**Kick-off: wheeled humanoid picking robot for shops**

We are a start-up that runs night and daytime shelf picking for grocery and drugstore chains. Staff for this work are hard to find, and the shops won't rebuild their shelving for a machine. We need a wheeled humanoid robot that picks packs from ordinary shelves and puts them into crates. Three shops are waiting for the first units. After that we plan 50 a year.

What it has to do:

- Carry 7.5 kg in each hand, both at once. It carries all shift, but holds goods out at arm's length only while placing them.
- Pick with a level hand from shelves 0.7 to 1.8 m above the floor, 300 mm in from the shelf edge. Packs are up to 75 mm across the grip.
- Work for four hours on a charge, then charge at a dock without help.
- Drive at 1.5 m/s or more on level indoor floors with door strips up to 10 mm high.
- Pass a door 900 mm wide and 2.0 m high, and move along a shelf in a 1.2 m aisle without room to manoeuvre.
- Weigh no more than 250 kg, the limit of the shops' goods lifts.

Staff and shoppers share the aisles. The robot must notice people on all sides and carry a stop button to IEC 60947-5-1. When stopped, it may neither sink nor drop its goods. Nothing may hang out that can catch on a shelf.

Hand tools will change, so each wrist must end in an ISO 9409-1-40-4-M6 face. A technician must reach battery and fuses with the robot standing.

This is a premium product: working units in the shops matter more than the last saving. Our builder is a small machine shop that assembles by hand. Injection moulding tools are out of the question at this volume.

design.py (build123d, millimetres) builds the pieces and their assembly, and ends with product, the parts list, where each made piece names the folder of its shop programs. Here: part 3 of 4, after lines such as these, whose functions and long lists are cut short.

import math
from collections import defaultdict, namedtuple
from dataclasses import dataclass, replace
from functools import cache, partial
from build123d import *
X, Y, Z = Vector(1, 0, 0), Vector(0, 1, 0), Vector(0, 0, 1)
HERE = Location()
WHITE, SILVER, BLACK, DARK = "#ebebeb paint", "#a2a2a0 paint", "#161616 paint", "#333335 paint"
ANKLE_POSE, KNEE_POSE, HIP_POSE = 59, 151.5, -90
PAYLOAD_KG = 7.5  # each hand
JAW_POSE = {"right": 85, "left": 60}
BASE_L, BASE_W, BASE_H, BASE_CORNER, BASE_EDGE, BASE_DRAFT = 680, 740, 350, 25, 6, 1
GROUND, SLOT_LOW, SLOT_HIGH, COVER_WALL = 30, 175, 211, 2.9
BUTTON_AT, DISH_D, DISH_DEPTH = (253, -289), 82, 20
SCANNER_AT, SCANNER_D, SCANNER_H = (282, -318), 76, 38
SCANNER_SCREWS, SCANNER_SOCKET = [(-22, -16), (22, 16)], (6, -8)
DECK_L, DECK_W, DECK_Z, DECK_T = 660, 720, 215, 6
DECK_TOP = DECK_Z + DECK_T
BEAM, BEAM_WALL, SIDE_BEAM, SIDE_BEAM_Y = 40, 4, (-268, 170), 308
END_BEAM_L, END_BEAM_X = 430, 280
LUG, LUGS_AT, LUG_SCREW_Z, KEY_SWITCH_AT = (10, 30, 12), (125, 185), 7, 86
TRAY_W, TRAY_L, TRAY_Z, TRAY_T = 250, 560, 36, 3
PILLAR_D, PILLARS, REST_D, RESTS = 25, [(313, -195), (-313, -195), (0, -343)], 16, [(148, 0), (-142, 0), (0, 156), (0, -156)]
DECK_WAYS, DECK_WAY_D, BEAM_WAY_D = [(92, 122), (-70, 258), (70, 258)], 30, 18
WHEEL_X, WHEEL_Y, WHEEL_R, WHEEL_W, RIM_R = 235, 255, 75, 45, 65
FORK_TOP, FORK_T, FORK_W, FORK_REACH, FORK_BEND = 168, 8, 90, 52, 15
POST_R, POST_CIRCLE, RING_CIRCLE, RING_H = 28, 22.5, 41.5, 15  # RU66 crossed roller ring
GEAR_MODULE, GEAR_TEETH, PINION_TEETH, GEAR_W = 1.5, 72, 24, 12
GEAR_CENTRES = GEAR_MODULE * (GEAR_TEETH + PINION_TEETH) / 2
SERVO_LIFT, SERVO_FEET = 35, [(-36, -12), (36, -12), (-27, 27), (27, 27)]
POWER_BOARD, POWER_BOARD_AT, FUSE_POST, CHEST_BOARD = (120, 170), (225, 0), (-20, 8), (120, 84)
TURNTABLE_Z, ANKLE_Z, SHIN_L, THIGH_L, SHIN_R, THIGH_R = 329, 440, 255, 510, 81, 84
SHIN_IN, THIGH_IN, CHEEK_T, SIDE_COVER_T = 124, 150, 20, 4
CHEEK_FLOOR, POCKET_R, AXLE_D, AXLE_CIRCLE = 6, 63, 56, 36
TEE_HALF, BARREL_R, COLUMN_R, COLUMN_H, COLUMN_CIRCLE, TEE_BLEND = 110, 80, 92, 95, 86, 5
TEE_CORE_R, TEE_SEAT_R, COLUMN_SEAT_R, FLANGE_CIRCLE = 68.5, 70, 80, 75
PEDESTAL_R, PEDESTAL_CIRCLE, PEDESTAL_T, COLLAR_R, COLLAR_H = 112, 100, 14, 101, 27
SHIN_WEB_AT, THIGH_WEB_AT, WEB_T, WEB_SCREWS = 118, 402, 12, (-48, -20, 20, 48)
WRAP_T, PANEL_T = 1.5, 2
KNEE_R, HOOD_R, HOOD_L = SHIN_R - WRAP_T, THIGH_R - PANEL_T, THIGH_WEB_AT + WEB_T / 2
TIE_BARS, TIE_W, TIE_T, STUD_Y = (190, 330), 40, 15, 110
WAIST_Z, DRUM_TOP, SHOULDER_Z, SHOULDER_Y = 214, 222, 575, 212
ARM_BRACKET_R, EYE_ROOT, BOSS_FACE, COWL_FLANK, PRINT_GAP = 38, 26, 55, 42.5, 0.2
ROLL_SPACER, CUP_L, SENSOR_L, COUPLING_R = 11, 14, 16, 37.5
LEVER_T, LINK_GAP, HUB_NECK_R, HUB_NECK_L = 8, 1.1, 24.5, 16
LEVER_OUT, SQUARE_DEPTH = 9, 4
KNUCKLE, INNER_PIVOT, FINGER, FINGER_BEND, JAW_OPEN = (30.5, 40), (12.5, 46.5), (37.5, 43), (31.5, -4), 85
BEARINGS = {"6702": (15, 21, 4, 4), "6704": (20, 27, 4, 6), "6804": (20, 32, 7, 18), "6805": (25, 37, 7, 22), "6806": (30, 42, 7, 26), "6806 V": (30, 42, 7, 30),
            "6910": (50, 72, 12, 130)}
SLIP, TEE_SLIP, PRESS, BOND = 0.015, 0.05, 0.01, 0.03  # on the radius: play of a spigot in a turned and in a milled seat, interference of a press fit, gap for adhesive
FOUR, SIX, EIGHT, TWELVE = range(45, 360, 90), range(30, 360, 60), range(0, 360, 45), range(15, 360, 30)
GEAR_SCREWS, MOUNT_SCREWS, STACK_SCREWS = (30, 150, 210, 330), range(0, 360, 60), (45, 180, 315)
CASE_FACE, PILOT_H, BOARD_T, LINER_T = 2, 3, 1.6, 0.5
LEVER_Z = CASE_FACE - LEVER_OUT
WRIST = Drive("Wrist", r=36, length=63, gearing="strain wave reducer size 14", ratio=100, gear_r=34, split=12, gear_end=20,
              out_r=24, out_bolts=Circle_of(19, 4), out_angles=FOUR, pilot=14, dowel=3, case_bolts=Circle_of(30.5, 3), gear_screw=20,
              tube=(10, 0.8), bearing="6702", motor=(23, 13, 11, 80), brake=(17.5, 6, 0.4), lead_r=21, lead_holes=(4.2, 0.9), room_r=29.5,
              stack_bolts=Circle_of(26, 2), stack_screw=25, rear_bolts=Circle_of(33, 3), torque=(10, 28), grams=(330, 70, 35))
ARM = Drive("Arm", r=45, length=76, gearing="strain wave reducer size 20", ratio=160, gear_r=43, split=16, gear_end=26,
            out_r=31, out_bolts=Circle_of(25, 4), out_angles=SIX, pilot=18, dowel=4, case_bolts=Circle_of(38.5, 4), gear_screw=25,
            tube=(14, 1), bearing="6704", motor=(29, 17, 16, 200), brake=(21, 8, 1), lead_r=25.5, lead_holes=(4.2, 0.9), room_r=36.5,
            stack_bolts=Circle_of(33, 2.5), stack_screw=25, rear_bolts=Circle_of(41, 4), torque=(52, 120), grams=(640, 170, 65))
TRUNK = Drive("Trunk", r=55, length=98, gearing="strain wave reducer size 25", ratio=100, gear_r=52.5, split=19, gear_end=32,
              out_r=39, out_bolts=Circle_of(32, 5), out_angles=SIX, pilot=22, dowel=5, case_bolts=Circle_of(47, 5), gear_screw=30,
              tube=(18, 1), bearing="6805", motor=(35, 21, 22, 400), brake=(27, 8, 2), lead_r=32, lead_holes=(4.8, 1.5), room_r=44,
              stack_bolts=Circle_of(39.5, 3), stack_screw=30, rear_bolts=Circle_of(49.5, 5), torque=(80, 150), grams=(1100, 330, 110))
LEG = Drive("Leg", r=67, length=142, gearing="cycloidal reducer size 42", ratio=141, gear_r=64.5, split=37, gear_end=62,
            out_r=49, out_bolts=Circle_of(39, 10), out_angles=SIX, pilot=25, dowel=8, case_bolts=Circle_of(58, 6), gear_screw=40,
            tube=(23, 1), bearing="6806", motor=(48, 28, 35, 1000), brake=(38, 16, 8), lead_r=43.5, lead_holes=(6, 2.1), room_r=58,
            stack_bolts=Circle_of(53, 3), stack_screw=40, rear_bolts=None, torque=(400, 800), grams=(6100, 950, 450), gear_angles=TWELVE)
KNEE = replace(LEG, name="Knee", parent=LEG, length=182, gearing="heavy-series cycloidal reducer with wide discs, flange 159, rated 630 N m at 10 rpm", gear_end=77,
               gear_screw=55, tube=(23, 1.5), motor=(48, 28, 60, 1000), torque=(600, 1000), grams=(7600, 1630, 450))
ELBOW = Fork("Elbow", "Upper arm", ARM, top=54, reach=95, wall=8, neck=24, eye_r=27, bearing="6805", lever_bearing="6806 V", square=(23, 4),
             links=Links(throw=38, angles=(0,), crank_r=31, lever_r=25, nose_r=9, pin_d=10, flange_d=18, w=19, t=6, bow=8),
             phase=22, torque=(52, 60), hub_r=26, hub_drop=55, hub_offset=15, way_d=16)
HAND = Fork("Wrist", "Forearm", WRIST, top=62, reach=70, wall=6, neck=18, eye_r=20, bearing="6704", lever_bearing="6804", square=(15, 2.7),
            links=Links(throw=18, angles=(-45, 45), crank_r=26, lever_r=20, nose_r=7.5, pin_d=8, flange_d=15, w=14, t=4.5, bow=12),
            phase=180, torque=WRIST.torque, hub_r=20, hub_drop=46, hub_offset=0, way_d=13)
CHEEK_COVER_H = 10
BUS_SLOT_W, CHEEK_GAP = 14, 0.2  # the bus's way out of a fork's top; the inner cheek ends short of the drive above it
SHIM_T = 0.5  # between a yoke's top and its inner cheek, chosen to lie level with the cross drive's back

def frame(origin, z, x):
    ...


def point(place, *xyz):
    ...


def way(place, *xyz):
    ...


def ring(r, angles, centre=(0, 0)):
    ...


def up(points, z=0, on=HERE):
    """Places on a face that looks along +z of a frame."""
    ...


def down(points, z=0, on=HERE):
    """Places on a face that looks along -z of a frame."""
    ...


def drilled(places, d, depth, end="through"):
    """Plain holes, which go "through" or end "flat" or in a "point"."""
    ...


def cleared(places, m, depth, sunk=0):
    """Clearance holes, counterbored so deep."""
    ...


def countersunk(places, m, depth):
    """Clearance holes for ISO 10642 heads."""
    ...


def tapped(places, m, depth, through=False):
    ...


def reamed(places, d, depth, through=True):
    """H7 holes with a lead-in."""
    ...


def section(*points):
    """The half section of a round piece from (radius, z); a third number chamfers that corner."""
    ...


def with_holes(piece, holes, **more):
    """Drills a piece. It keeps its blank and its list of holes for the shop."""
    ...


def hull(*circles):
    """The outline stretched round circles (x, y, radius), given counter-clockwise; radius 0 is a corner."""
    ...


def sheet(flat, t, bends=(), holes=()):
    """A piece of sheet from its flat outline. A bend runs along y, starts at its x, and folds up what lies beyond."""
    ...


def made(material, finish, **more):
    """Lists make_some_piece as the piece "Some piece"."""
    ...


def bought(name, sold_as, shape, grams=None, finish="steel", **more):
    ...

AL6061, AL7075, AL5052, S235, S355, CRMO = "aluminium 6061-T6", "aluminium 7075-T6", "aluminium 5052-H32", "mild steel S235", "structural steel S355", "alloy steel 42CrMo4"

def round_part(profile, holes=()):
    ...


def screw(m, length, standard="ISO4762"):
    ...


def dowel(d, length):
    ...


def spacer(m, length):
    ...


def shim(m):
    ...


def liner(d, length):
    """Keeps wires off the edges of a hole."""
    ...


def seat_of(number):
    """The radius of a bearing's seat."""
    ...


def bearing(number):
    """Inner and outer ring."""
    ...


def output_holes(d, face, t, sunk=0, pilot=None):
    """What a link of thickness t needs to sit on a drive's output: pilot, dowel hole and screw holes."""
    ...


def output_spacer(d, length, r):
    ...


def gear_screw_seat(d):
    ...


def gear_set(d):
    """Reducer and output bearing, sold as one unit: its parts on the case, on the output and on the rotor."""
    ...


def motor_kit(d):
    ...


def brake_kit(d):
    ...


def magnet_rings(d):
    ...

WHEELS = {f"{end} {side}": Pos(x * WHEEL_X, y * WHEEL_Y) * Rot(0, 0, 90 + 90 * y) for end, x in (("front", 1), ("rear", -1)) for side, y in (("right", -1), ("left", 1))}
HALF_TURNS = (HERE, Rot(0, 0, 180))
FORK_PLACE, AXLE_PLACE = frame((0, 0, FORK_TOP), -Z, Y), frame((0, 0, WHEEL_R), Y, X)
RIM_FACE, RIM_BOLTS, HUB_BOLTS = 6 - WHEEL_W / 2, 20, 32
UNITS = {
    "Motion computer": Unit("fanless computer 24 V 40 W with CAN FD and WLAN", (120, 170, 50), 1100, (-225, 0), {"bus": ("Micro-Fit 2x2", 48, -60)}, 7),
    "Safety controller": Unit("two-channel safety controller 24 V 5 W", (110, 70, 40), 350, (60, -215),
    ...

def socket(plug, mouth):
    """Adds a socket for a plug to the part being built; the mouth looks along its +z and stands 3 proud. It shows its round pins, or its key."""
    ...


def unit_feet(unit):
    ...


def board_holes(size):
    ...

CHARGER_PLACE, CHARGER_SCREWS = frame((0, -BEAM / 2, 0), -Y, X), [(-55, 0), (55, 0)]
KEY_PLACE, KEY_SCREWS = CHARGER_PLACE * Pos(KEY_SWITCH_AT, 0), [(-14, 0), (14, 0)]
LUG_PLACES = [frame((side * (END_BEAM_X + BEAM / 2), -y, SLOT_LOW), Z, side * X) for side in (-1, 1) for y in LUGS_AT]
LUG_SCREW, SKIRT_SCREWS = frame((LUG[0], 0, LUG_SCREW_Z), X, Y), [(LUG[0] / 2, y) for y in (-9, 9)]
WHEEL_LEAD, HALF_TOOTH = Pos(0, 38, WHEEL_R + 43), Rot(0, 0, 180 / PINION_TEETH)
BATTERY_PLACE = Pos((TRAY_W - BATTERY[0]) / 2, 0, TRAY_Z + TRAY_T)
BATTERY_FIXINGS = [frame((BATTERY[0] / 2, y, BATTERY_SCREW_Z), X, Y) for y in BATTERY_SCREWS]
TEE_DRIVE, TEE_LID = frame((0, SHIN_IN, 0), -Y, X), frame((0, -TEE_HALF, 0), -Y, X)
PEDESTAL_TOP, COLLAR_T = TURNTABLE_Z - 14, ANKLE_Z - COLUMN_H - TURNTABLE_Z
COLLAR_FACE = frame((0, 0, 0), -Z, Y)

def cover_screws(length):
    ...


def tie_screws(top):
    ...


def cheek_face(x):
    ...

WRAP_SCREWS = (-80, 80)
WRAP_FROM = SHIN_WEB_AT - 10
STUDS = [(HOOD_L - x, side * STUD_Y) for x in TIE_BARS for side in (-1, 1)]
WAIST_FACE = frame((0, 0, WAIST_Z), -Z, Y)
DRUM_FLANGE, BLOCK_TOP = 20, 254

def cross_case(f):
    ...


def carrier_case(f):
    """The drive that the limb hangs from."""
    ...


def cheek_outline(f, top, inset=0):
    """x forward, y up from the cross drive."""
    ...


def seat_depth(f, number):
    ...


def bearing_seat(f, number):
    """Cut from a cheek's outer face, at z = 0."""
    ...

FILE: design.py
def yoke(f, holes=()):
    d, outside = f.drive, -f.half - f.wall
    face = frame((0, outside, 0), -Y, X)
    side = cheek_outline(f, f.top)
    disc = hull((-f.neck - 4, outside, 0), (f.neck + 4, outside, 0), (0, 0, d.r))
    with BuildPart() as piece:
        extrude(Plane(face) * side, f.wall, dir=Y)
        with BuildSketch(Plane.XY.offset(f.top)):
            add(disc)
            with Locations((0, outside)), GridLocations(2 * f.neck + 48, 0, 2, 1):
                Rectangle(40, 2 * f.wall, mode=Mode.SUBTRACT)
            Circle(d.room_r - 12, mode=Mode.SUBTRACT)
            Rectangle(BUS_SLOT_W, d.r, align=(Align.CENTER, Align.MIN), mode=Mode.SUBTRACT)
            with Locations((0, f.half - SHIM_T)):
                Rectangle(2 * d.r, d.r, align=(Align.CENTER, Align.MIN), mode=Mode.SUBTRACT)
        extrude(amount=-f.wall)
        with Locations(face):
            Hole(d.out_r + 1, f.wall)
        add(face * Pos(0, -f.reach) * bearing_seat(f, f.lever_bearing), mode=Mode.SUBTRACT)
    m = d.case_bolts.m
    return with_holes(piece, cleared(down(ring(d.case_bolts.r, MOUNT_SCREWS), CASE_FACE - f.wall, cross_case(f)), m, f.wall, m)
                      + cleared(down(ring(d.rear_bolts.r, FOUR), d.length, carrier_case(f)), d.rear_bolts.m, f.wall)
                      + tapped(up(f.top_screws, -f.wall - SHIM_T, inner_face(f)), d.rear_bolts.m, f.wall + 1) + list(holes))


@made(AL6061, WHITE)
def make_upper_arm_yoke():
    return yoke(ELBOW)


FOREARM_SCREWS = [frame((x, -HAND.half - HAND.wall, 36), -Y, X) for x in (-20, 20)]


@made(AL6061, WHITE)
def make_forearm_yoke():
    return yoke(HAND, tapped(FOREARM_SCREWS, 3, HAND.wall, True))


def inner_face(f):
    return frame((0, f.half + f.wall, 0), Y, -X)


def inner_cheek(f):
    d, outline = f.drive, cheek_outline(f, f.top)
    with BuildPart() as piece:
        with BuildSketch():
            add(outline)
            Circle(d.room_r - 12, mode=Mode.SUBTRACT)
            with Locations((0, f.top - CHEEK_GAP)):
                Rectangle(2 * f.cheek_r, 10, align=(Align.CENTER, Align.MIN), mode=Mode.SUBTRACT)
            with Locations((0, d.r + 0.5)):
                RectangleRounded(BUS_SLOT_W, f.top, 6, align=(Align.CENTER, Align.MIN), mode=Mode.SUBTRACT)
        extrude(amount=-f.wall)
        add(Pos(0, -f.reach) * bearing_seat(f, f.bearing), mode=Mode.SUBTRACT)
    return with_holes(piece, cleared(up(ring(d.rear_bolts.r, FOUR)), d.rear_bolts.m, f.wall, d.rear_bolts.m + 0.2) + cleared(up(f.top_screws), d.rear_bolts.m, f.wall)
                      + tapped(up(f.cover_screws), 3, f.wall, True))


@made(AL7075, WHITE)
def make_upper_arm_cheek():
    return inner_cheek(ELBOW)


@made(AL7075, WHITE)
def make_forearm_cheek():
    return inner_cheek(HAND)


@made("PA12", WHITE)
def make_upper_arm_cover():
    """The bus runs under it, from the limb's top to the cross drive and on to the pivot."""
    top = ELBOW.cheek_r + 10
    outside, room = cheek_outline(ELBOW, top), cheek_outline(ELBOW, top, 2)
    with BuildPart() as piece:
        extrude(outside, CHEEK_COVER_H, dir=Z)
        fillet(piece.faces().sort_by(Axis.Z)[-1].edges(), 2.5)
        extrude(room, CHEEK_COVER_H - 1.5, dir=Z, mode=Mode.SUBTRACT)
        with BuildSketch(), Locations(*ELBOW.cover_screws):
            Circle(4)
        extrude(amount=CHEEK_COVER_H - 1)
    return with_holes(piece, countersunk(up(ELBOW.cover_screws, CHEEK_COVER_H), 3, CHEEK_COVER_H))


# The forearm's sleeve, about the wrist drive's middle.
SLEEVE_X, SLEEVE_Y, SLEEVE_WALL, SLEEVE_TOP, SLEEVE_END_R = 40.5, 39, 1.8, 100, 22.5
SLEEVE_OUT, SLEEVE_IN, SLEEVE_RAMP = 44, HAND.half + HAND.wall + CHEEK_COVER_H, (42, 82)
SLEEVE_CORNERS = [(38.2, SLEEVE_TOP), (47, 80), (55, 10), (55, -10), (48, -70), (44, -95)]  # radius and height of the corner facets
SLEEVE_NOSE = [(42, -19), (22, -46)]


def sleeve_form(wall=0):
    """Round at the elbow, eight-sided over the wrist drive and tapering to the wrist's eye; with a wall, the room in it."""
    x, top, end = SLEEVE_X - wall, SLEEVE_TOP + 1, -HAND.reach - SLEEVE_END_R - 1
    side = hull((x, top, 0), (-x, top, 0), (0, 0, x), (0, -HAND.reach, SLEEVE_END_R - wall), (0, 0, x))
    flanks = [[(way * (y - wall), z) for y, z in ((full, end), (full, SLEEVE_RAMP[0]), (SLEEVE_Y, SLEEVE_RAMP[1]), (SLEEVE_Y, top))] for way, full in ((1, SLEEVE_IN), (-1, SLEEVE_OUT))]
    with BuildPart() as form:
        revolve(section((0, SLEEVE_TOP), *[(r - wall, z) for r, z in SLEEVE_CORNERS], (0, SLEEVE_CORNERS[-1][1])))
        extrude(Plane.XZ * side, SLEEVE_IN + 1, both=True, mode=Mode.INTERSECT)
        with BuildSketch(Plane.YZ):
            Polygon(*flanks[0], *flanks[1][::-1], align=None)
        extrude(amount=SLEEVE_X + 1, both=True, mode=Mode.INTERSECT)
        with BuildSketch(Plane.XZ):
            nose = [(a, z + 1.7 * wall) for a, z in SLEEVE_NOSE]
            Polygon((nose[0][0], end), *nose, *[(-a, z) for a, z in nose[::-1]], (-nose[0][0], end), align=None)
        extrude(amount=HAND.half + 0.5 + wall, both=True, mode=Mode.SUBTRACT)
    return form.part


def sleeve_half(side):
    """The inner half (side 1), under which the bus runs to the pivot, or the outer one, in which crank and lever lie sunk."""
    f, cheeks = HAND, HAND.half + HAND.wall
    outside, inside, cheek_room = sleeve_form(), sleeve_form(SLEEVE_WALL), cheek_outline(f, f.top, -0.3)
    screws = up(f.cover_screws, 0, inner_face(f)) if side > 0 else FOREARM_SCREWS
    with BuildPart() as room:
        add(inside)
        split(bisect_by=Plane.XZ.offset(cheeks), keep=Keep.BOTTOM)
        extrude(Plane.XZ * cheek_room, cheeks, both=True)
        with Locations(*screws):
            Cylinder(4, CHEEK_COVER_H, align=(Align.CENTER, Align.CENTER, Align.MIN), mode=Mode.SUBTRACT)
    with BuildPart() as piece:
        add(outside)
        add(room.part, mode=Mode.SUBTRACT)
        with BuildSketch(Plane.YZ):
            with Locations((0, 84)):
                RectangleRounded(32, 8, 2)
            with Locations((0, 40)), GridLocations(18, 0, 2, 1):
                RectangleRounded(7, 18, 2)
        extrude(amount=SLEEVE_X, both=True, mode=Mode.SUBTRACT)
        with BuildSketch(Plane.XZ.offset(cheeks)):
            Circle(f.links.crank_r + 1)
            with Locations((0, -f.reach)):
                Circle(seat_of(f.lever_bearing) + 0.5)
        extrude(amount=CHEEK_COVER_H, mode=Mode.SUBTRACT)
        with BuildSketch(Plane.XZ.offset(cheeks + 2)), Locations((0, -f.reach)):
            Circle(f.links.throw + f.links.nose_r + 1)
        extrude(amount=CHEEK_COVER_H, mode=Mode.SUBTRACT)
        split(bisect_by=Plane.XZ.offset(-side * PRINT_GAP / 2), keep=Keep.BOTTOM if side > 0 else Keep.TOP)
    thick = (SLEEVE_IN if side > 0 else SLEEVE_OUT) - cheeks
    return with_holes(piece, countersunk([place * Pos(0, 0, thick) for place in screws], 3, thick))


@made("PA12", WHITE)
def make_forearm_shell():
    return sleeve_half(-1)


@made("PA12", WHITE)
def make_forearm_cover():
    return sleeve_half(1)


@made("PA12", WHITE)
def make_cuff():
    """Leads from a hub's neck to the drive that it carries, and hides that drive's gear."""
    with BuildPart() as piece:
        revolve(section((HUB_NECK_R + PRINT_GAP / 2, -HUB_NECK_L, 0.5), (HUB_NECK_R + 3, -HUB_NECK_L), (WRIST.r, -4), (WRIST.r, CASE_FACE - 0.6, 0.5), (HUB_NECK_R + PRINT_GAP / 2, CASE_FACE - 0.6)))
    return piece.part


def hub_face(f):
    return frame((-f.hub_offset, 0, -f.hub_drop), -Z, X)


HUB_GRIP, SQUARE_L = 18, SQUARE_DEPTH - 0.2


def hub(f):
    """Swings between the cheeks and carries the next drive. The bus enters through its inner journal."""
    wide, outside, lever_face = f.half - 0.5, f.half + f.wall, f.half + LEVER_OUT
    r, low = WRIST.out_r + (4 if f.hub_offset else 1), HUB_NECK_L - f.hub_drop
    side = hull((0, 0, f.hub_r), (-f.hub_offset - r, low + 4 + f.hub_offset, 0), (-f.hub_offset - r, low, 0), (r - f.hub_offset, low, 0), *([] if f.hub_offset else [(r, low + 4, 0)]))
    with BuildPart() as piece:
        extrude(Plane.XZ * side, wide, both=True)
        with BuildSketch(Plane.XY.offset(low)), Locations((-f.hub_offset, 0)):
            Circle(HUB_NECK_R)
        extrude(amount=-HUB_NECK_L)
        for number, end, toward in ((f.bearing, outside, Y), (f.lever_bearing, lever_face, -Y)):
            journal = BEARINGS[number][0] / 2
            for r_step, length in ((journal + 1, outside - seat_depth(f, number)), (journal + 0.005, end)):
                with BuildSketch(Plane.XZ):
                    Circle(r_step)
                extrude(amount=length, dir=toward)
        with BuildSketch(Plane.XZ.offset(lever_face)):
            RectangleRounded(f.square[0] - 2 * SLIP, f.square[0] - 2 * SLIP, f.square[1], rotation=f.phase)
        extrude(amount=SQUARE_L)
    face, drop = hub_face(f), f.hub_drop + f.hub_r
    aim = Vector(-f.hub_offset / 3, 0, 0) - face.position
    ways = drilled([frame((0, outside, 0), Y, X)], f.way_d, outside + 4, "point") + drilled([frame(face.position, -aim, Y)], 10, aim.length, "point")
    return with_holes(piece, output_holes(WRIST, face, drop, drop - HUB_GRIP, PILOT_H + 1) + ways + tapped([frame((0, -lever_face - SQUARE_L, 0), -Y, X)], 5, 10))


@made(AL7075, WHITE)
def make_right_elbow_hub():
    return hub(ELBOW)


@made(AL7075, WHITE)
def make_left_elbow_hub():
    right, across = hub(ELBOW), lambda v: Vector(v.X, -v.Y, v.Z)
    with BuildPart() as piece:
        mirror(right.blank, Plane.XZ)
    return with_holes(piece, [h._replace(place=frame(across(h.place.position), across(way(h.place, 0, 0, 1)), across(way(h.place, 1, 0, 0)))) for h in right.holes])


@made(AL7075, WHITE)
def make_wrist_hub():
    return hub(HAND)


def horned_disc(f, r):
    """A disc, drawn out to a nose round each pin if it is too small to hold them."""
    return hull((0, 0, r), *[(*pin, f.links.nose_r) for pin in f.pins]) if f.links.throw + f.links.nose_r > r else Face(Wire.make_circle(r))

def crank(f):
    d, arm = f.drive, horned_disc(f, f.links.crank_r)
    with BuildPart() as piece:
        with BuildSketch():
            Circle(d.out_r)
        extrude(amount=LEVER_Z)
        extrude(Plane.XY.offset(LEVER_Z) * arm, LEVER_T, dir=-Z)
    thick = LEVER_T - LEVER_Z
    return with_holes(piece, output_holes(d, f.clocking, thick, 4.5) + reamed(down(f.pins, -thick), f.shank_d, LEVER_T + (f.links.throw < d.out_r), f.links.throw > d.out_r))


def lever(f):
    arm = horned_disc(f, f.links.lever_r)
    with BuildPart() as piece:
        extrude(arm, LEVER_T, dir=-Z)
        with BuildSketch():
            RectangleRounded(f.square[0], f.square[0], f.square[1] - 0.5)
        extrude(amount=-SQUARE_DEPTH, mode=Mode.SUBTRACT)
    return with_holes(piece, countersunk(down([(0, 0)], -LEVER_T), 5, LEVER_T - SQUARE_DEPTH) + reamed(down(f.pins, -LEVER_T), f.shank_d, LEVER_T))


def link(f):
    with BuildPart() as piece:
        with BuildSketch():
            with BuildLine():
                bow = ThreePointArc((0, 0), (f.reach / 2, f.links.bow), (f.reach, 0))
            SlotArc(bow, f.links.w)
        extrude(amount=f.links.t / 2, both=True)
    return with_holes(piece, reamed(up([(0, 0), (f.reach, 0)], f.links.t / 2), f.links.pin_d + 2, f.links.t))


@made(AL7075, WHITE)
def make_elbow_crank():
    return crank(ELBOW)


@made(AL7075, WHITE)
def make_wrist_crank():
    return crank(HAND)


@made(AL7075, WHITE)
def make_elbow_lever():
    return lever(ELBOW)


@made(AL7075, WHITE)
def make_wrist_lever():
    return lever(HAND)


@made(AL7075, WHITE)
def make_elbow_link():
    return link(ELBOW)


@made(AL7075, WHITE)
def make_wrist_link():
    return link(HAND)


@made(AL5052, WHITE)
def make_crank_cap():
    with BuildSketch() as flat:
        Circle(ARM.out_r - 0.5)
        Circle(2, mode=Mode.SUBTRACT)
        with Locations(*ELBOW.pins):
            Circle(ELBOW.links.nose_r + 0.6, mode=Mode.SUBTRACT)
    return sheet(flat.sketch, 0.8)


def link_pin(f):
    """Of quenched and tempered bar; pressed in up to its shoulder."""
    shank, r, under = f.shank_d / 2 + 2 * PRESS, f.links.pin_d / 2, LINK_GAP + f.links.t + 0.2
    with BuildPart() as piece:
        revolve(section((0, -LEVER_T), (shank, -LEVER_T, 0.4), (shank, 0), (r - 0.02, 0), (r - 0.02, under), (1.4 * r, under), (1.4 * r, under + 1.5, 0.5), (0, under + 1.5)))
    return with_holes(piece, [])


def link_bush(f):
    bore, flange, end = f.links.pin_d / 2, f.links.flange_d / 2, LINK_GAP + f.links.t
    seat = bore + 1 + 2 * PRESS
    return bought(f"{f.name} link bush", f"flanged steel-backed PTFE bush {f.links.pin_d} x {f.links.pin_d + 2} x {f.links.t + 1}, flange {f.links.flange_d}",
                  lambda: round_part(section((bore, 0.1), (flange, 0.1), (flange, LINK_GAP), (seat, LINK_GAP), (seat, end, 0.3), (bore, end))), bore - 2)


@made(CRMO, WHITE)
def make_elbow_link_pin():
    return link_pin(ELBOW)


@made(CRMO, WHITE)
def make_wrist_link_pin():
    return link_pin(HAND)


@made(AL7075, "aluminium")
def make_roll_spacer():
    return output_spacer(ARM, ROLL_SPACER, ARM.out_r)


TOOL_CIRCLE, GRIPPER_SCREWS = 20, ring(31.5, (60, 120, 240, 300))


@made(AL7075, WHITE)
def make_tool_flange():
    """Its face is ISO 9409-1-40-4-M6."""
    spigot = WRIST.room_r - SLIP
    with BuildPart() as piece:
        revolve(section((10, 3, 1), (spigot - 1.5, 3), (spigot - 1.5, -2), (spigot, -2, 0.4), (spigot, 0), (COUPLING_R, 0, 0.5), (COUPLING_R, CUP_L, 0.5), (12.5, CUP_L, 0.5), (12.5, CUP_L - 4), (10, CUP_L - 4)))
    return with_holes(piece, cleared(up(ring(WRIST.rear_bolts.r, FOUR), CUP_L), 3, CUP_L, 8) + tapped(up(ring(TOOL_CIRCLE, FOUR), CUP_L), 6, CUP_L - 3, True)
                      + reamed(up([(TOOL_CIRCLE, 0)], CUP_L), 6, CUP_L - 3))


# Force sensor and gripper. The fingers are drawn open, on +x.

SENSOR_MOUTH = frame((0, 0, 8), -Z, X)
WORM_Z, FINGER_SLOT, FINGER_W = KNUCKLE[1] - 16, 10, 26


def force_sensor():
    with BuildPart() as piece:
        revolve(section((0, 11), (10, 11), (10, -3), (12.5 - SLIP, -3, 0.5), (12.5 - SLIP, 0), (COUPLING_R, 0, 0.5), (COUPLING_R, SENSOR_L, 0.5), (0, SENSOR_L)))
        socket("JST PH 4", SENSOR_MOUTH)
    return with_holes(piece, cleared(up(ring(TOOL_CIRCLE, FOUR), SENSOR_L), 6, SENSOR_L, 9) + tapped(up(GRIPPER_SCREWS, SENSOR_L, Rot(0, 0, 90)), 4, 9) + drilled(down([(TOOL_CIRCLE, 0)]), 6.02, 7, "flat"))


def bar(a, b, width, thick, mode=Mode.ADD):
    """Adds a round-ended bar between two points (x, z) to the part being built."""
    extrude(Plane.XZ * hull((*a, width / 2), (*b, width / 2)), thick / 2, both=True, mode=mode)


def pivots(points, d, length, mode=Mode.ADD):
    with Locations(*[(x, 0, z) for x, z in points]):
        Cylinder(d / 2, length, rotation=(90, 0, 0), mode=mode)


def gripper_palm():
    with BuildPart() as piece:
        revolve(section((0, 0), (COUPLING_R, 0, 0.5), (COUPLING_R, 13, 2), (22, 18), (0, 18)))
        with BuildSketch(Plane.XZ), Locations((0, 31)):
            RectangleRounded(73, 46, 8)
        extrude(amount=16, both=True)
        with Locations((0, 0, WORM_Z + 4)):
            Box(80, FINGER_SLOT, 40, align=(Align.CENTER, Align.CENTER, Align.MIN), mode=Mode.SUBTRACT)
        with Locations((0, 0, WORM_Z)):
            Cylinder(4.53, 68.1, rotation=(0, 90, 0), mode=Mode.SUBTRACT)
        pivots([(side * x, z) for side in (-1, 1) for x, z in (KNUCKLE, INNER_PIVOT)], 5, FINGER_SLOT + 2)
    return with_holes(piece, cleared(up(GRIPPER_SCREWS, 18), 4, 18, 13))


def gripper_worm():
    with BuildPart() as piece:
        Cylinder(4.5, 68, rotation=(0, 90, 0))
    return piece.part


def gripper_knuckle():
    with BuildPart() as piece:
        bar((0, 0), FINGER_BEND, 12, FINGER_SLOT - 0.1)
        pivots([(0, 0)], 22, FINGER_SLOT - 0.1)
        pivots([(0, 0)], 5.05, FINGER_SLOT, Mode.SUBTRACT)
    return piece.part


def gripper_finger():
    with BuildPart() as piece:
        bar(FINGER_BEND, FINGER, 13, FINGER_W)
        bar((0, 0), FINGER_BEND, 12, FINGER_SLOT - 0.1, Mode.SUBTRACT)
        pivots([FINGER], 24, FINGER_SLOT, Mode.SUBTRACT)
        pivots([FINGER], 5, FINGER_SLOT + 2)
    return piece.part


def gripper_inner_link():
    with BuildPart() as piece:
        bar((0, 0), FINGER, 10, FINGER_SLOT - 0.1)
        bar([0.38 * v for v in FINGER], FINGER, 11, FINGER_W + 8)
        pivots([FINGER], 24, FINGER_SLOT, Mode.SUBTRACT)
        pivots([FINGER], 5, FINGER_SLOT + 2)
        pivots([(0, 0)], 5.05, FINGER_SLOT, Mode.SUBTRACT)
    return piece.part


TIP_HEEL = (INNER_PIVOT[0] - KNUCKLE[0], INNER_PIVOT[1] - KNUCKLE[1])
PAD_X, PAD_Z, PAD = JAW_OPEN / 2 - KNUCKLE[0] - FINGER[0], 33, (2, 22, 36)


def gripper_tip():
    with BuildPart() as piece:
        bar((0, 0), TIP_HEEL, 11, FINGER_SLOT - 0.1)
        bar(TIP_HEEL, (TIP_HEEL[0], 24), 11, FINGER_SLOT - 0.1)
        with Locations((PAD_X + PAD[0] + 3, 0, PAD_Z)):
            Box(6, *PAD[1:])
        pivots([(0, 0), TIP_HEEL], 5.05, FINGER_SLOT, Mode.SUBTRACT)
    return piece.part


def block(*size):
    with BuildPart() as piece:
        Box(*size)
    return piece.part


GRIPPER = "two-finger adaptive gripper, 85 mm stroke, 235 N, 24 V 24 W, with motor, self-locking worm gearbox and grip pads"
bought("Gripper palm", GRIPPER, gripper_palm, 620, DARK)
bought("Gripper worm", GRIPPER, gripper_worm, 34)
bought("Gripper knuckle", GRIPPER, gripper_knuckle, 20, WHITE)
bought("Gripper finger", GRIPPER, gripper_finger, 42, DARK)
bought("Gripper inner link", GRIPPER, gripper_inner_link, 40, DARK)
bought("Gripper tip", GRIPPER, gripper_tip, 22, WHITE)
bought("Gripper pad", GRIPPER, partial(block, *PAD), 2, "#e0e0e0 plastic")
bought("Force sensor", "six-axis force sensor 24 V 2 W, with spring contacts for the gripper", force_sensor, 210, DARK)


# Putting it together. Each call places a copy, gives it to a body and writes its step of the order.

PLACES, BODIES = defaultdict(list), {"base": []}
JOINS, JOINTS, COUPLES, LOOPS, DRIVES, TOOLS, HARNESSES = [], [], [], [], [], [], []
Module = namedtuple("Module", "name size case housing board stator rotor output")


def copy(piece, place, body):
    PLACES[piece].append(place)
    BODIES.setdefault(body, []).append(name := f"{piece}-{len(PLACES[piece])}")
    return name


def join(kind, first, *others):
    JOINS.extend([first, other, kind] for other in others)


def hinge(name, on, moves, place, axis=(0, 0, 1), limits=None, pose=0):
    JOINTS.append({"name": name, "type": "hinge", "on": on, "moves": moves, "at": place.position, "axis": way(place, *axis),
                   **({"range": [round(v - pose, 2) for v in limits]} if limits else {})})


def driven(name, by, torque, speed, brake=True):
    DRIVES.append({"joint": name, "by": by, "rated": torque[0], "peak": torque[1], "speed": speed, "brake": brake})


class Bench:
    """The steps of the whole robot, or of a group that is built aside."""

    def __init__(self, name=None):
        self.name, self.steps = name, []

    def put(self, copies, toward=None, travel=150):
        self.steps.append({"put": copies, **({"from": toward, "travel": travel} if any("put" in step for step in self.steps) else {})})
        return copies

    def fit(self, piece, place, body, toward=(0, 0, 1), travel=150):
        """One copy, which comes from a direction of its own frame."""
        return self.put([copy(piece, place, body)], way(place, *toward), travel)[0]

    def each(self, piece, places, body, travel=60):
        """Copies that all come in along their own z."""
        return self.put([copy(piece, place, body) for place in places], way(places[0], 0, 0, 1), travel)

    def pair(self, pieces, place, bodies, toward=(0, 0, 1), travel=150):
        """The parts of one bought unit."""
        return self.put([copy(piece, place, body) for piece, body in zip(pieces, bodies)], way(place, *toward), travel)

    def mount(self, group, toward=None, travel=200):
        self.steps.append({"group": group.name, "steps": group.steps})
        self.put([f"@{group.name}"], toward, travel)

    def by_way(self, place, *moves):
        """Gives the last step several straight moves, from its place outward."""
        self.steps[-1] = {"put": self.steps[-1]["put"], "path": [way(place, *move) for move in moves]}


def joint_module(bench, name, d, case, out, on_case, on_output, toward, follows=None, sign=1, spaced=0):
    """Builds a joint module aside and mounts it along its axis. sign: 1 if the joint turns the output about the module's +z. spaced: from the output to its link."""
    group, spindle, fast, front = Bench(f"{name} module"), Bench(f"{name} spindle"), f"{name} rotor", (0, 0, -1)
    longer, through = Pos(0, 0, d.shield_z - d.family.shield_z), max(150, d.length + 8)
    shaft = spindle.fit(f"{d.name} rotor shaft", case, fast)
    stator_piece, rotor_piece = motor_kit(d)
    rotor = spindle.fit(rotor_piece, case, fast, front)
    rings = [spindle.pair(bearing(d.bearing), case * Pos(0, 0, z), (fast, on_case), (0, 0, side)) for z, side in ((d.gear_end + 1, -1), (d.shield_z, 1))]

    shell = group.fit(f"{d.name} housing", case, on_case)
    coils = group.fit(stator_piece, case, on_case)
    group.mount(spindle, way(case, 0, 0, 1))
    shield = group.fit(f"{d.family.name} end shield", case * longer, on_case)
    lead_liner = group.fit(liner(d.lead_way, d.brake_z - d.shield_z), case * Pos(d.lead_r, 0, d.brake_z), on_case)
    fixed, slow, driving = ([copy(piece, place, body) for piece in pieces] for pieces, place, body in zip(gear_set(d), (case, out, case), (on_case, on_output, fast)))
    gearing = Bench(f"{name} gear set")
    gearing.put(slow + fixed + driving)
    join("press", pin_output(gearing, d, out, on_output, spaced), slow[0])
    group.mount(gearing, way(case, *front))
    group.each(screw(d.case_bolts.m, d.gear_screw), down(ring(d.case_bolts.r, d.gear_angles), gear_screw_seat(d), case), on_case, 90)
    brake, disc = group.pair(brake_kit(d.family), case * longer, (on_case, fast))
    motor_piece, output_piece = magnet_rings(d.family)
    motor_ring = group.fit(motor_piece, case * longer, fast)
    tube = group.fit(f"{d.name} cable tube", out, on_output, travel=through)
    output_ring = group.fit(output_piece, out * longer, on_output)
    lining = group.fit(liner(d.tube[0] - 2 * d.tube[1], d.shaft_end + 3), out * Pos(0, 0, d.shaft_end + 3.5), on_output, travel=through)
    stack = ring(d.stack_bolts.r, STACK_SCREWS)
    group.each(spacer(d.stack_bolts.m, d.brake[1] + 4), up(stack, d.brake_z + 1, case), on_case)
    board = group.fit(f"{d.family.name} driver board", case * Pos(0, 0, d.board_z), on_case)
    group.each(screw(d.stack_bolts.m, d.stack_screw), up(stack, d.board_z + BOARD_T, case), on_case)
    bench.mount(group, way(case, 0, 0, toward))

    join("glue", shell, coils, rings[0][1])
    join("glue", shield, lead_liner, rings[1][1])
    join("glue", shaft, rotor, disc, motor_ring)  # retaining compound; the flats carry the brake's torque
    join("glue", tube, slow[0], output_ring, lining)
    join("press", shaft, rings[0][0], rings[1][0], driving[0])
    hinge(fast, on_case, fast, case * Pos(0, 0, d.wall_end))
    COUPLES.append({"follows": fast, "drive": follows or name, "ratio": -sign * d.ratio, "between": [driving[0], slow[1]], "unit": True})
    module = Module(name, d, case, shell, board, coils, rotor, slow[0])
    wire_module(module, brake)
    return module


def axis(module, on, moves, place, about, limits, pose, speed, torque=None):
    hinge(module.name, on, moves, place, about, limits, pose)
    driven(module.name, [module.stator, module.rotor], torque or module.size.torque, speed)


def pin_output(bench, d, out, body, spaced):
    """The dowel that clocks a link on an output. It is pressed in while the gear set lies on an anvil."""
    length = min(n for n in (8, 10, 12, 16, 20, 40, 45) if n >= 2 * d.dowel + spaced)
    return bench.fit(dowel(d.dowel, length), down([(-d.out_bolts.r, 0)], d.dowel + 1, out)[0], body, travel=60)


def bolt_output(bench, d, out, body, grip, length, travel=60, standard="ISO4762"):
    return bench.each(screw(d.out_bolts.m, length, standard), down(ring(d.out_bolts.r, d.out_angles), -grip, out), body, travel)


def build_wheel(bench, name, at):
    steer, wheel, small = f"{name} steering", f"{name} wheel", f"{name} pinion"
    axle, servo_at, gears = at * AXLE_PLACE, at * Pos(0, GEAR_CENTRES, DECK_TOP + SERVO_LIFT), DECK_TOP + RING_H + 2
    bench.pair(("Slewing bearing outer ring", "Slewing bearing inner ring"), at * Pos(0, 0, DECK_TOP), ("base", steer))
    bench.each(screw(4, 16), up(ring(RING_CIRCLE, MOUNT_SCREWS), DECK_TOP + RING_H - 4.5, at), "base")
    post = bench.fit("Steering post", at, steer, (0, 0, -1), 250)
    held = tie(bench, post, steer, at * FORK_PLACE * Pos(20, 0), WHEEL_WIRE, 200)
    gear = bench.fit("Steering gear", at * Pos(0, 0, gears), steer)
    bench.each(screw(4, 40), up(ring(POST_CIRCLE, SIX), gears + GEAR_W, at), steer)
    bench.fit("Wheel fork", at * FORK_PLACE, steer, travel=200)
    bench.each(screw(5, 20), up(ring(POST_CIRCLE, FOUR), FORK_T, at * FORK_PLACE), steer)

    hub = Bench(f"{name} hub")
    motor = hub.pair(("Wheel drive", "Wheel drive output"), axle, (steer, wheel))
    rim = hub.fit("Wheel rim", axle, wheel, (0, 0, -1))
    hub.each(screw(6, 16), down(ring(RIM_BOLTS, FOUR), -WHEEL_W / 2, axle), wheel)
    tyre = hub.fit("Tyre", axle, wheel, (0, 0, -1))
    join("glue", tyre, rim)
    bench.mount(hub, way(axle, 0, 0, -1))
    bench.each(screw(6, 20), up(ring(HUB_BOLTS, FOUR), FORK_REACH + FORK_T, axle), steer)

    gearing = Bench(f"{name} steering drive")
    servo = gearing.pair(("Steering servo", "Steering servo shaft"), servo_at, ("base", small))
    pinion = gearing.fit("Steering pinion", at * Pos(0, GEAR_CENTRES, gears) * HALF_TOOTH, small, (0, 0, -1))
    join("glue", pinion, servo[1])
    bench.each(spacer(5, SERVO_LIFT), up(SERVO_FEET, -SERVO_LIFT, servo_at), "base")
    bench.mount(gearing, Z)
    bench.each(screw(5, 45), up(SERVO_FEET, 4, servo_at), "base", 130)

    hinge(steer, "base", steer, at * Pos(0, 0, DECK_TOP + RING_H / 2), limits=(-140, 140))
    hinge(small, "base", small, servo_at)
    hinge(wheel, steer, wheel, Pos(axle.position), (0, 1, 0))
    COUPLES.append({"follows": small, "drive": steer, "ratio": -GEAR_TEETH / PINION_TEETH, "between": [pinion, gear]})
    driven(steer, servo, (20, 50), 180, brake=False)
    driven(wheel, motor, (14, 40), 1530)
    wire_wheel(bench, name, at, motor[0], servo[0], held)
    return [wheel, tyre]


def build_base(bench):
    deck = bench.fit("Deck", Pos(0, 0, DECK_Z), "base")
    beams = DECK_Z - BEAM / 2
    ends = [turn * Pos(END_BEAM_X, 0, beams) * Rot(0, 0, 90) for turn in HALF_TURNS]
    # MIG fillet welds, stitched.
    join("weld", deck, bench.fit("Battery tray", Pos(0, 0, TRAY_Z), "base", (0, 0, -1)),
         *[bench.fit("Side beam", turn * Pos(0, -SIDE_BEAM_Y, beams), "base", (0, 0, -1), 200) for turn in HALF_TURNS],
         *[bench.fit("End beam", end, "base", (0, 0, -1), 200) for end in ends])
    wheels = [build_wheel(bench, name, at) for name, at in WHEELS.items()]

    bench.fit("Pedestal", HERE, "base")
    bench.each(screw(6, 20), up(ring(PEDESTAL_CIRCLE, TWELVE), DECK_TOP + PEDESTAL_T), "base", 110)
    bench.each("Cover rest", up(RESTS, DECK_TOP), "base", 130)
    bench.each(screw(6, 16), down(RESTS, DECK_Z), "base")
    join("glue", deck, *bench.each(liner(DECK_WAY_D, DECK_T + 2), up(DECK_WAYS, DECK_TOP + 1), "base"))
    face = Pos(0, 0, TURNTABLE_Z) * COLLAR_FACE
    turntable = joint_module(bench, "turntable", LEG, face, face, "base", "foot", -1, sign=-1)
    bench.each(screw(5, 16), down(ring(FLANGE_CIRCLE, TWELVE), CASE_FACE + 5.5, face), "base")
    axis(turntable, "base", "foot", face, (0, 0, -1), (-90, 90), 0, 45)

    for turn in HALF_TURNS:
        at = turn * Pos(*SCANNER_AT, DECK_Z)
        bench.fit("Laser scanner", at, "base")
        bench.by_way(at, (0, 0, -5), (0, -100, 0))
        bench.each(screw(4, 12), up(SCANNER_SCREWS, DECK_T, at), "base")
    for title, unit in UNITS.items():
        bench.fit(title, Pos(*unit.at, DECK_TOP), "base")
        bench.each(screw(4, 8), up(unit_feet(unit), DECK_TOP + 2, Pos(*unit.at)), "base")
    mount_board(bench, "Power board", POWER_BOARD, Pos(*POWER_BOARD_AT, DECK_TOP), "base")
    bench.fit("Charging contacts", ends[1] * CHARGER_PLACE, "base")
    bench.each(screw(4, 12), up(CHARGER_SCREWS, 7, ends[1] * CHARGER_PLACE), "base")
    bench.fit("Key switch", ends[1] * KEY_PLACE, "base")
    bench.each(screw(4, 8), up(KEY_SCREWS, 4, ends[1] * KEY_PLACE), "base")
    join("glue", "End beam-2", *bench.each(liner(BEAM_WAY_D, BEAM_WALL + 2), down([(0, 0), (KEY_SWITCH_AT, 0)], -BEAM - 1, ends[1] * CHARGER_PLACE), "base"))
    bench.fit("Battery", BATTERY_PLACE, "base", (0, 1, 0), 700)
    bench.each(screw(6, 12), [BATTERY_PLACE * place * Pos(0, 0, TRAY_T) for place in BATTERY_FIXINGS], "base", 220)
    wire_base(bench, turntable, ends[1])
    return turntable, wheels


def close_base(bench):
    """Comes last, so that fuses, boards and battery are reached with the robot standing. The covers lie on rests and pillars; the pillars are bonded in a jig, and only keep them in place."""
    for piece, turn in zip(("Right base cover", "Left base cover"), HALF_TURNS):
        lid = Bench(piece.lower())
        cover = lid.fit(piece, turn, "base")
        if turn is HERE:
            join("glue", cover, lid.fit("Button dish", Pos(*BUTTON_AT, BASE_H), "base"))
            lid.fit("Stop button", Pos(*BUTTON_AT, BASE_H - DISH_DEPTH), "base")
            lid.fit("Stop button nut", down([BUTTON_AT], BASE_H - DISH_DEPTH - 3)[0], "base")
        join("glue", cover, *lid.put([copy("Cover pillar", place, "base") for place in up(PILLARS, DECK_TOP, turn)], -Z))
        bench.mount(lid)
        bench.by_way(turn, (0, 0, 6), (0, -400, 0))
        bench.each(screw(6, 16), down(PILLARS, DECK_Z, turn), "base")
    for side, turn in zip(("right", "left"), HALF_TURNS):
        half, lugs = Bench(f"{side} skirt"), [turn * place for place in LUG_PLACES]
        half.fit("Base skirt", turn, "base")
        half.each("Skirt lug", lugs, "base")
        half.each(screw(4, 10, "ISO7380"), [place for lug in lugs for place in down(SKIRT_SCREWS, -COVER_WALL, lug)], "base")
        bench.mount(half)
        bench.by_way(turn, (0, -50, 0), (0, 0, -LUG[2] - 1), (0, -350, 0))
        for end in (lugs[:2], lugs[2:]):
            bench.each(screw(4, 14), [place * LUG_SCREW for place in end], "base")


def mount_board(bench, piece, size, place, body):
    bench.each(spacer(3, 10), up(board_holes(size), 0, place), body)
    bench.fit(piece, place * Pos(0, 0, 10), body)
    bench.each(screw(3, 16), up(board_holes(size), 10 + BOARD_T, place), body)


def fill_tee(bench, name, tee, body, out, on_output, turn, spaced=0):
    module = joint_module(bench, name, LEG, tee * TEE_DRIVE * Rot(0, 0, turn), out, body, on_output, -1, spaced=spaced)
    bench.each(screw(5, 16), down(ring(FLANGE_CIRCLE, TWELVE), CASE_FACE + 5.5, module.case), body)
    return module


def close_tee(bench, piece, tee, inside, body, on_axle):
    length = inside - TEE_HALF - 1
    lid = bench.fit(piece, tee * TEE_LID, body)
    bench.each(screw(5, 16), up(ring(FLANGE_CIRCLE, TWELVE[::2]), 7, tee * TEE_LID), body)
    inner, outer = bench.pair(bearing("6910"), tee * TEE_LID * Pos(0, 0, length - 17), (on_axle, body))
    join("glue", outer, lid)
    return inner


def fit_axle(bench, cheek_place, x, body, inner_ring):
    place = cheek_place * Pos(x, 0, CHEEK_FLOOR)
    join("press", bench.fit("Support axle", place, body), inner_ring)
    bench.each(screw(5, 10), up(ring(AXLE_CIRCLE, FOUR), 4, place), body)


def fit_side_cover(bench, piece, cheek_place, length, body):
    bench.fit(piece, cheek_place * Pos(0, 0, CHEEK_T), body)
    bench.each("Cover screw", up(cover_screws(length), CHEEK_T + SIDE_COVER_T, cheek_place), body)


def build_leg(bench, turntable):
    foot = Pos(0, 0, ANKLE_Z) * Rot(0, 180, 0)
    shin = Pos(0, 0, ANKLE_Z) * Rot(0, -ANKLE_POSE, 0)
    thigh = shin * Pos(0, 0, SHIN_L) * Rot(0, KNEE_POSE, 0)
    hip = thigh * Pos(0, 0, THIGH_L) * Rot(0, HIP_POSE, 0)
    shin_right, shin_left, thigh_right, thigh_left = (link * frame((0, side * inside, 0), side * Y, Z) for link, inside in ((shin, SHIN_IN), (thigh, THIGH_IN)) for side in (-1, 1))
    web_screws = lambda side, x, body: bench.each(screw(6, 20), up([(x, y) for y in WEB_SCREWS], CHEEK_FLOOR, side), body)

    sole = Bench("foot")
    sole.fit("Leg tee", foot, "foot")
    sole.fit("Foot collar", Pos(0, 0, TURNTABLE_Z), "foot", (0, 0, -1))
    sole.each(screw(6, 20), down(ring(COLUMN_CIRCLE, EIGHT), TURNTABLE_Z + 7), "foot")
    bench.mount(sole, Z)
    bolt_output(bench, LEG, turntable.case, "foot", COLLAR_T, 35, 230)
    out = shin_left * cheek_face(0)
    ankle = fill_tee(bench, "ankle", foot, "foot", out, "shin", 0)
    bus(bench, turntable, [*tube_way(turntable), *points(foot, (0, -10, COLUMN_H - 14), (-10, -48, 55)), over_socket(ankle, 1)], ankle)
    ankle_ring = close_tee(bench, "Ankle lid", foot, SHIN_IN, "foot", "shin")
    axis(ankle, "foot", "shin", shin, (0, -1, 0), (0, 80), ANKLE_POSE, 40)

    bench.fit("Shin drive cheek", shin_left, "shin")
    bolt_output(bench, LEG, out, "shin", CHEEK_T - 10.5, 25)
    bench.fit("Shin bulkhead", shin * Pos(0, 0, SHIN_WEB_AT), "shin", (0, 0, 1), 250)
    web_screws(shin_left, SHIN_WEB_AT, "shin")
    gap = THIGH_IN - SHIN_IN
    knee_out, hip_out = thigh_left * cheek_face(0) * Pos(0, 0, gap - CASE_FACE), thigh_left * cheek_face(THIGH_L) * Pos(0, 0, gap)
    knee = joint_module(bench, "knee", KNEE, shin * frame((0, SHIN_IN + CASE_FACE, SHIN_L), -Y, -X), knee_out, "shin", "thigh", 1, sign=-1, spaced=gap - CASE_FACE)
    bench.each(screw(5, 25), up(ring(FLANGE_CIRCLE, TWELVE), 14, knee.case), "shin", 200)
    right_cheek = bench.fit("Shin cable cheek", shin_right, "shin")
    web_screws(shin_right, SHIN_WEB_AT, "shin")
    fit_axle(bench, shin_right, 0, "shin", ankle_ring)
    knee_ring, outer = bench.pair(bearing("6910"), shin_right * Pos(SHIN_L, 0, CHEEK_T - BEARINGS["6910"][2]), ("thigh", "shin"))
    join("glue", outer, right_cheek)
    wire_shin(bench, ankle, knee, shin_right, right_cheek)
    fit_side_cover(bench, "Right shin cover", shin_right, SHIN_L, "shin")
    fit_side_cover(bench, "Left shin cover", shin_left, SHIN_L, "shin")
    axis(knee, "shin", "thigh", thigh, (0, 1, 0), (0, 160), KNEE_POSE, 60)

    pelvis = Bench("hip")
    pelvis.fit("Leg tee", hip, "hip")
    hip_module = fill_tee(pelvis, "hip", hip, "hip", hip_out, "thigh", 180, gap)
    column = Bench("waist")
    column.fit("Waist drum", hip, "hip")
    waist = joint_module(column, "waist", TRUNK, hip * WAIST_FACE, hip * WAIST_FACE, "hip", "torso", 1, sign=-1)
    column.each(screw(5, 16), down(ring(TRUNK.case_bolts.r, MOUNT_SCREWS), WAIST_Z - DRUM_TOP + 5.5, waist.case), "hip")
    pelvis.mount(column, way(hip, 0, 0, 1))
    pelvis.each(screw(6, 30), up(ring(COLUMN_CIRCLE, EIGHT), COLUMN_H + DRUM_FLANGE, hip), "hip", 150)
    bus(pelvis, hip_module, [over_socket(hip_module, -1), *points(hip, (20, -62, 20), (28, -30, 74)), over_socket(waist, 1)], waist)
    hip_ring = close_tee(pelvis, "Hip lid", hip, THIGH_IN, "hip", "thigh")
    pelvis.fit("Hip spacer", hip_out, "thigh", (0, 0, -1))
    # The hip folds until the waist stands just short of the thigh's hood.
    axis(hip_module, "thigh", "hip", hip, (0, 1, 0), (-95, 45), HIP_POSE, 60)
    axis(waist, "hip", "torso", waist.case, (0, 0, -1), (-120, 120), 0, 90)

    bench.fit("Knee spacer", knee_out, "thigh", (0, 0, -1))
    bench.fit("Thigh drive cheek", thigh_left, "thigh")
    bolt_output(bench, KNEE, knee_out, "thigh", gap - CASE_FACE + CHEEK_T - 10.5, 50, 80)
    bench.mount(pelvis, -Y, 300)
    bolt_output(bench, LEG, hip_out, "thigh", gap + CHEEK_T - 10.5, 50, 80)
    bench.fit("Thigh bulkhead", thigh * Pos(0, 0, THIGH_WEB_AT), "thigh", (0, -1, 0), 320)
    right_cheek = bench.fit("Thigh cable cheek", thigh_right, "thigh")
    for side in (thigh_left, thigh_right):
        web_screws(side, THIGH_WEB_AT, "thigh")
    fit_axle(bench, thigh_right, 0, "thigh", knee_ring)
    fit_axle(bench, thigh_right, THIGH_L, "thigh", hip_ring)
    wire_thigh(bench, knee, hip_module, thigh_right, right_cheek)
    bench.fit("Shin wrap", shin * frame((SHIN_R, 0, WRAP_FROM), -X, Z), "shin", (1, 0, 0), 260)
    bench.each(screw(4, 10, "ISO7380"), [shin * frame((SHIN_R, y, SHIN_WEB_AT), X, Y) for y in WRAP_SCREWS], "shin", 200)
    bench.fit("Shin panel", shin * frame((-KNEE_R, 0, WRAP_FROM), -X, Z), "shin", travel=40)
    bench.each(screw(4, 10, "ISO7380"), [shin * frame((-KNEE_R - PANEL_T, y, SHIN_WEB_AT), -X, Y) for y in WRAP_SCREWS], "shin")
    top, lid = thigh * frame((-THIGH_R, 0, HOOD_L), X, -Z), Bench("thigh hood")
    join("press", lid.fit("Thigh hood", top, "thigh"), *lid.put([copy("Clinch stud", place, "thigh") for place in up(STUDS, 0, top)], way(top, 0, 0, -1)))
    lid.each("Tie bar", up([(HOOD_L - x, 0) for x in TIE_BARS], PANEL_T + TIE_T / 2, top), "thigh")
    lid.each("Nut M4", up(STUDS, PANEL_T + TIE_T, top), "thigh")
    bench.mount(lid)
    bench.by_way(top, (70, 0, 0), (0, 0, -200))
    for side, edge in ((thigh_left, -1), (thigh_right, 1)):
        bench.each(screw(5, 20), up(tie_screws(edge), CHEEK_T - 10, side), "thigh")
        fit_side_cover(bench, "Thigh cover", side, THIGH_L, "thigh")
    return hip, waist

def build_fork(bench, side, f, limb, body, name, swung, limits, pose, speed, carrier, onward):
    """A yoke on the drive that carries it, its cross drive, and the hub with the next drive. limb: the frame of the cross drive's middle."""
    d, out = f.drive, -1 if side == "right" else 1
    turned = Rot(0, 0, 90 + 90 * out)
    place, pivot = limb * turned, limb * Pos(0, 0, -f.reach) * Rot(0, -pose, 0)
    cranked = f"{name} crank"
    disc = Rot(0, -f.phase - pose, 0) * frame((0, out * (f.half + CASE_FACE), 0), -out * Y, -Z)
    crank_at, lever_at = limb * disc, limb * Pos(0, 0, -f.reach) * disc
    hub_at = pivot if f.hub_offset else pivot * turned
    next_name, next_body, next_pose = onward
    next_limb = pivot * Pos(-f.hub_offset, 0, -f.hub_drop) * Rot(0, 0, -out * next_pose)

    carrying = bench.fit(f"{f.limb} yoke", place, body, (0, 0, -1), 20)
    bench.each(screw(d.rear_bolts.m, 2 * f.wall), up(ring(d.rear_bolts.r, FOUR), d.length + f.wall, carrier.case), body, 30)
    cross = joint_module(bench, name, d, place * cross_case(f), crank_at * f.clocking, body, cranked, 1, follows=cranked, sign=out)
    bench.each(screw(d.case_bolts.m, f.wall + 4), down(ring(d.case_bolts.r, MOUNT_SCREWS), CASE_FACE - f.wall + d.case_bolts.m, cross.case), body)

    swing = Bench(f"{name} hub")
    hub_copy = swing.fit(f"{side.capitalize()} elbow hub" if f is ELBOW else "Wrist hub", hub_at, swung)
    join("glue", swing.fit("Cuff", hub_at * hub_face(f), swung), hub_copy)
    following = joint_module(swing, next_name, WRIST, next_limb * turned * frame((0, 0, 0), -Z, Y), hub_at * hub_face(f), next_body, swung, 1, sign=-out)
    bolt_output(swing, WRIST, hub_at * hub_face(f), swung, HUB_GRIP, 25, 100)
    bench.mount(swing, way(place, 0, 1, 0))
    inner = place * inner_face(f)
    bench.each(shim(d.rear_bolts.m), up(f.top_screws, -f.wall - SHIM_T, inner), body)
    closing = bench.fit(f"{f.limb} cheek", inner, body)
    bench.each(screw(d.rear_bolts.m, 4 * d.rear_bolts.m - 4), up(ring(d.rear_bolts.r, FOUR), -d.rear_bolts.m - 0.2, inner), body)
    bench.each(screw(d.rear_bolts.m, 2 * f.wall), up(f.top_screws, 0, inner), body)
    for number, face, holder in ((f.bearing, inner, closing), (f.lever_bearing, place * Rot(0, 0, 180) * inner_face(f), carrying)):
        rings = bench.pair(bearing(number), face * Pos(0, -f.reach, -seat_depth(f, number)), (swung, body))
        join("press", rings[0], hub_copy)
        join("glue", rings[1], holder)

    if f is HAND:
        bench.fit("Forearm shell", place, body, (0, -1, 0))
        bench.each(screw(3, 12, "ISO10642"), [place * at * Pos(0, 0, SLEEVE_OUT - f.half - f.wall) for at in FOREARM_SCREWS], body)

    outside = LEVER_Z - LEVER_T
    arms = [bench.fit(f"{f.name} crank", crank_at, cranked, (0, 0, -1))]
    bolt_output(bench, d, crank_at * f.clocking, cranked, -outside - 4.5, 16)
    if f is ELBOW:
        join("glue", bench.fit("Crank cap", down([(0, 0)], outside, crank_at)[0], cranked), arms[0])
    arms.append(bench.fit(f"{f.name} lever", lever_at * Pos(0, 0, LEVER_Z), swung, (0, 0, -1)))
    bench.each(screw(5, 12, "ISO10642"), down([(0, 0)], outside, lever_at), swung)
    axis(cross, body, swung, pivot, (0, -1, 0), limits, pose, speed, f.torque)
    hinge(cranked, body, cranked, crank_at, (0, 0, out))
    for rod, spot in zip((f"{name} link", f"{name} second link"), f.pins):
        pins, middle, bowed = [down([spot], outside, at)[0] for at in (crank_at, lever_at)], LINK_GAP + f.links.t / 2, -1 if out * spot[1] < 0 else 1
        coupler = Bench(rod)
        bar_copy = coupler.fit(f"{f.name} link", frame(point(pins[0], 0, 0, middle), way(limb, 0, bowed, 0), way(limb, 0, 0, -1)), rod)
        join("press", bar_copy, *coupler.put([copy(link_bush(f), at, rod) for at in pins], way(pins[0], 0, 0, -1)))
        bench.mount(coupler, way(pins[0], 0, 0, 1))
        for at, arm, owner in zip(pins, arms, (cranked, swung)):
            join("press", bench.fit(f"{f.name} link pin", at, owner), arm)
        hinge(rod, cranked, rod, pins[0] * Pos(0, 0, middle))
        LOOPS.append({"between": [rod, swung], "at": point(pins[1], 0, 0, middle), "axis": way(pins[1], 0, 0, 1)})

    wire_fork(bench, f, place, body, swung, hub_at, carrier, cross, following, closing, hub_copy)
    bench.put([copy(f"{f.limb} cover", inner if f is ELBOW else place, body)], way(inner, 0, 0, 1))
    bench.each(screw(3, 16, "ISO10642"), up(f.cover_screws, CHEEK_COVER_H, inner), body)
    return following, next_limb


def build_gripper(bench, side, place, body):
    reach, rest = math.hypot(*FINGER), math.degrees(math.atan2(FINGER[1], FINGER[0]))
    closing = lambda gap: math.degrees(math.acos((FINGER[0] - (JAW_OPEN - gap) / 2) / reach)) - rest
    pose, grip, worm = closing(JAW_POSE[side]), f"{side} grip", f"{side} gripper worm"
    parts = [copy("Gripper palm", place, body), copy("Gripper worm", place * Pos(0, 0, WORM_Z), worm)]
    hinge(worm, body, worm, place * Pos(0, 0, WORM_Z), (1, 0, 0))
    for name, turn in zip((grip, f"{side} second finger"), HALF_TURNS):
        knuckle_at, link_at = (place * turn * Pos(x, 0, z) * Rot(0, -pose, 0) for x, z in (KNUCKLE, INNER_PIVOT))
        tip_at = knuckle_at * Pos(FINGER[0], 0, FINGER[1]) * Rot(0, pose, 0)
        knuckle = copy("Gripper knuckle", knuckle_at, name)
        parts += [knuckle, copy("Gripper finger", knuckle_at, name), copy("Gripper inner link", link_at, f"{name} link"),
                  copy("Gripper tip", tip_at, f"{name} tip"), copy("Gripper pad", tip_at * Pos(PAD_X + PAD[0] / 2, 0, PAD_Z), f"{name} tip")]
        hinge(name, body, name, knuckle_at, (0, -1, 0), (0, closing(0.2)) if name == grip else None, pose)
        hinge(f"{name} link", body, f"{name} link", link_at, (0, -1, 0))
        hinge(f"{name} tip", name, f"{name} tip", tip_at, (0, -1, 0))
        LOOPS.append({"between": [f"{name} tip", f"{name} link"], "at": point(link_at, FINGER[0], 0, FINGER[1]), "axis": way(link_at, 0, 1, 0)})
        if name == grip:
            COUPLES.append({"follows": worm, "drive": grip, "ratio": 20, "between": [parts[1], knuckle], "unit": True})
            driven(grip, [parts[0], knuckle], (12, 20), 80)
        else:
            COUPLES.append({"follows": name, "drive": worm, "ratio": 0.05, "between": [knuckle, parts[1]], "unit": True})
    bench.put(parts, way(place, 0, 0, 1))
    bench.each(screw(4, 12), up(GRIPPER_SCREWS, 5, place), body)
    TOOLS.append({"on": parts[0], "at": point(place, 0, 0, KNUCKLE[1] + FINGER[1] + PAD_Z), "payload_kg": PAYLOAD_KG})
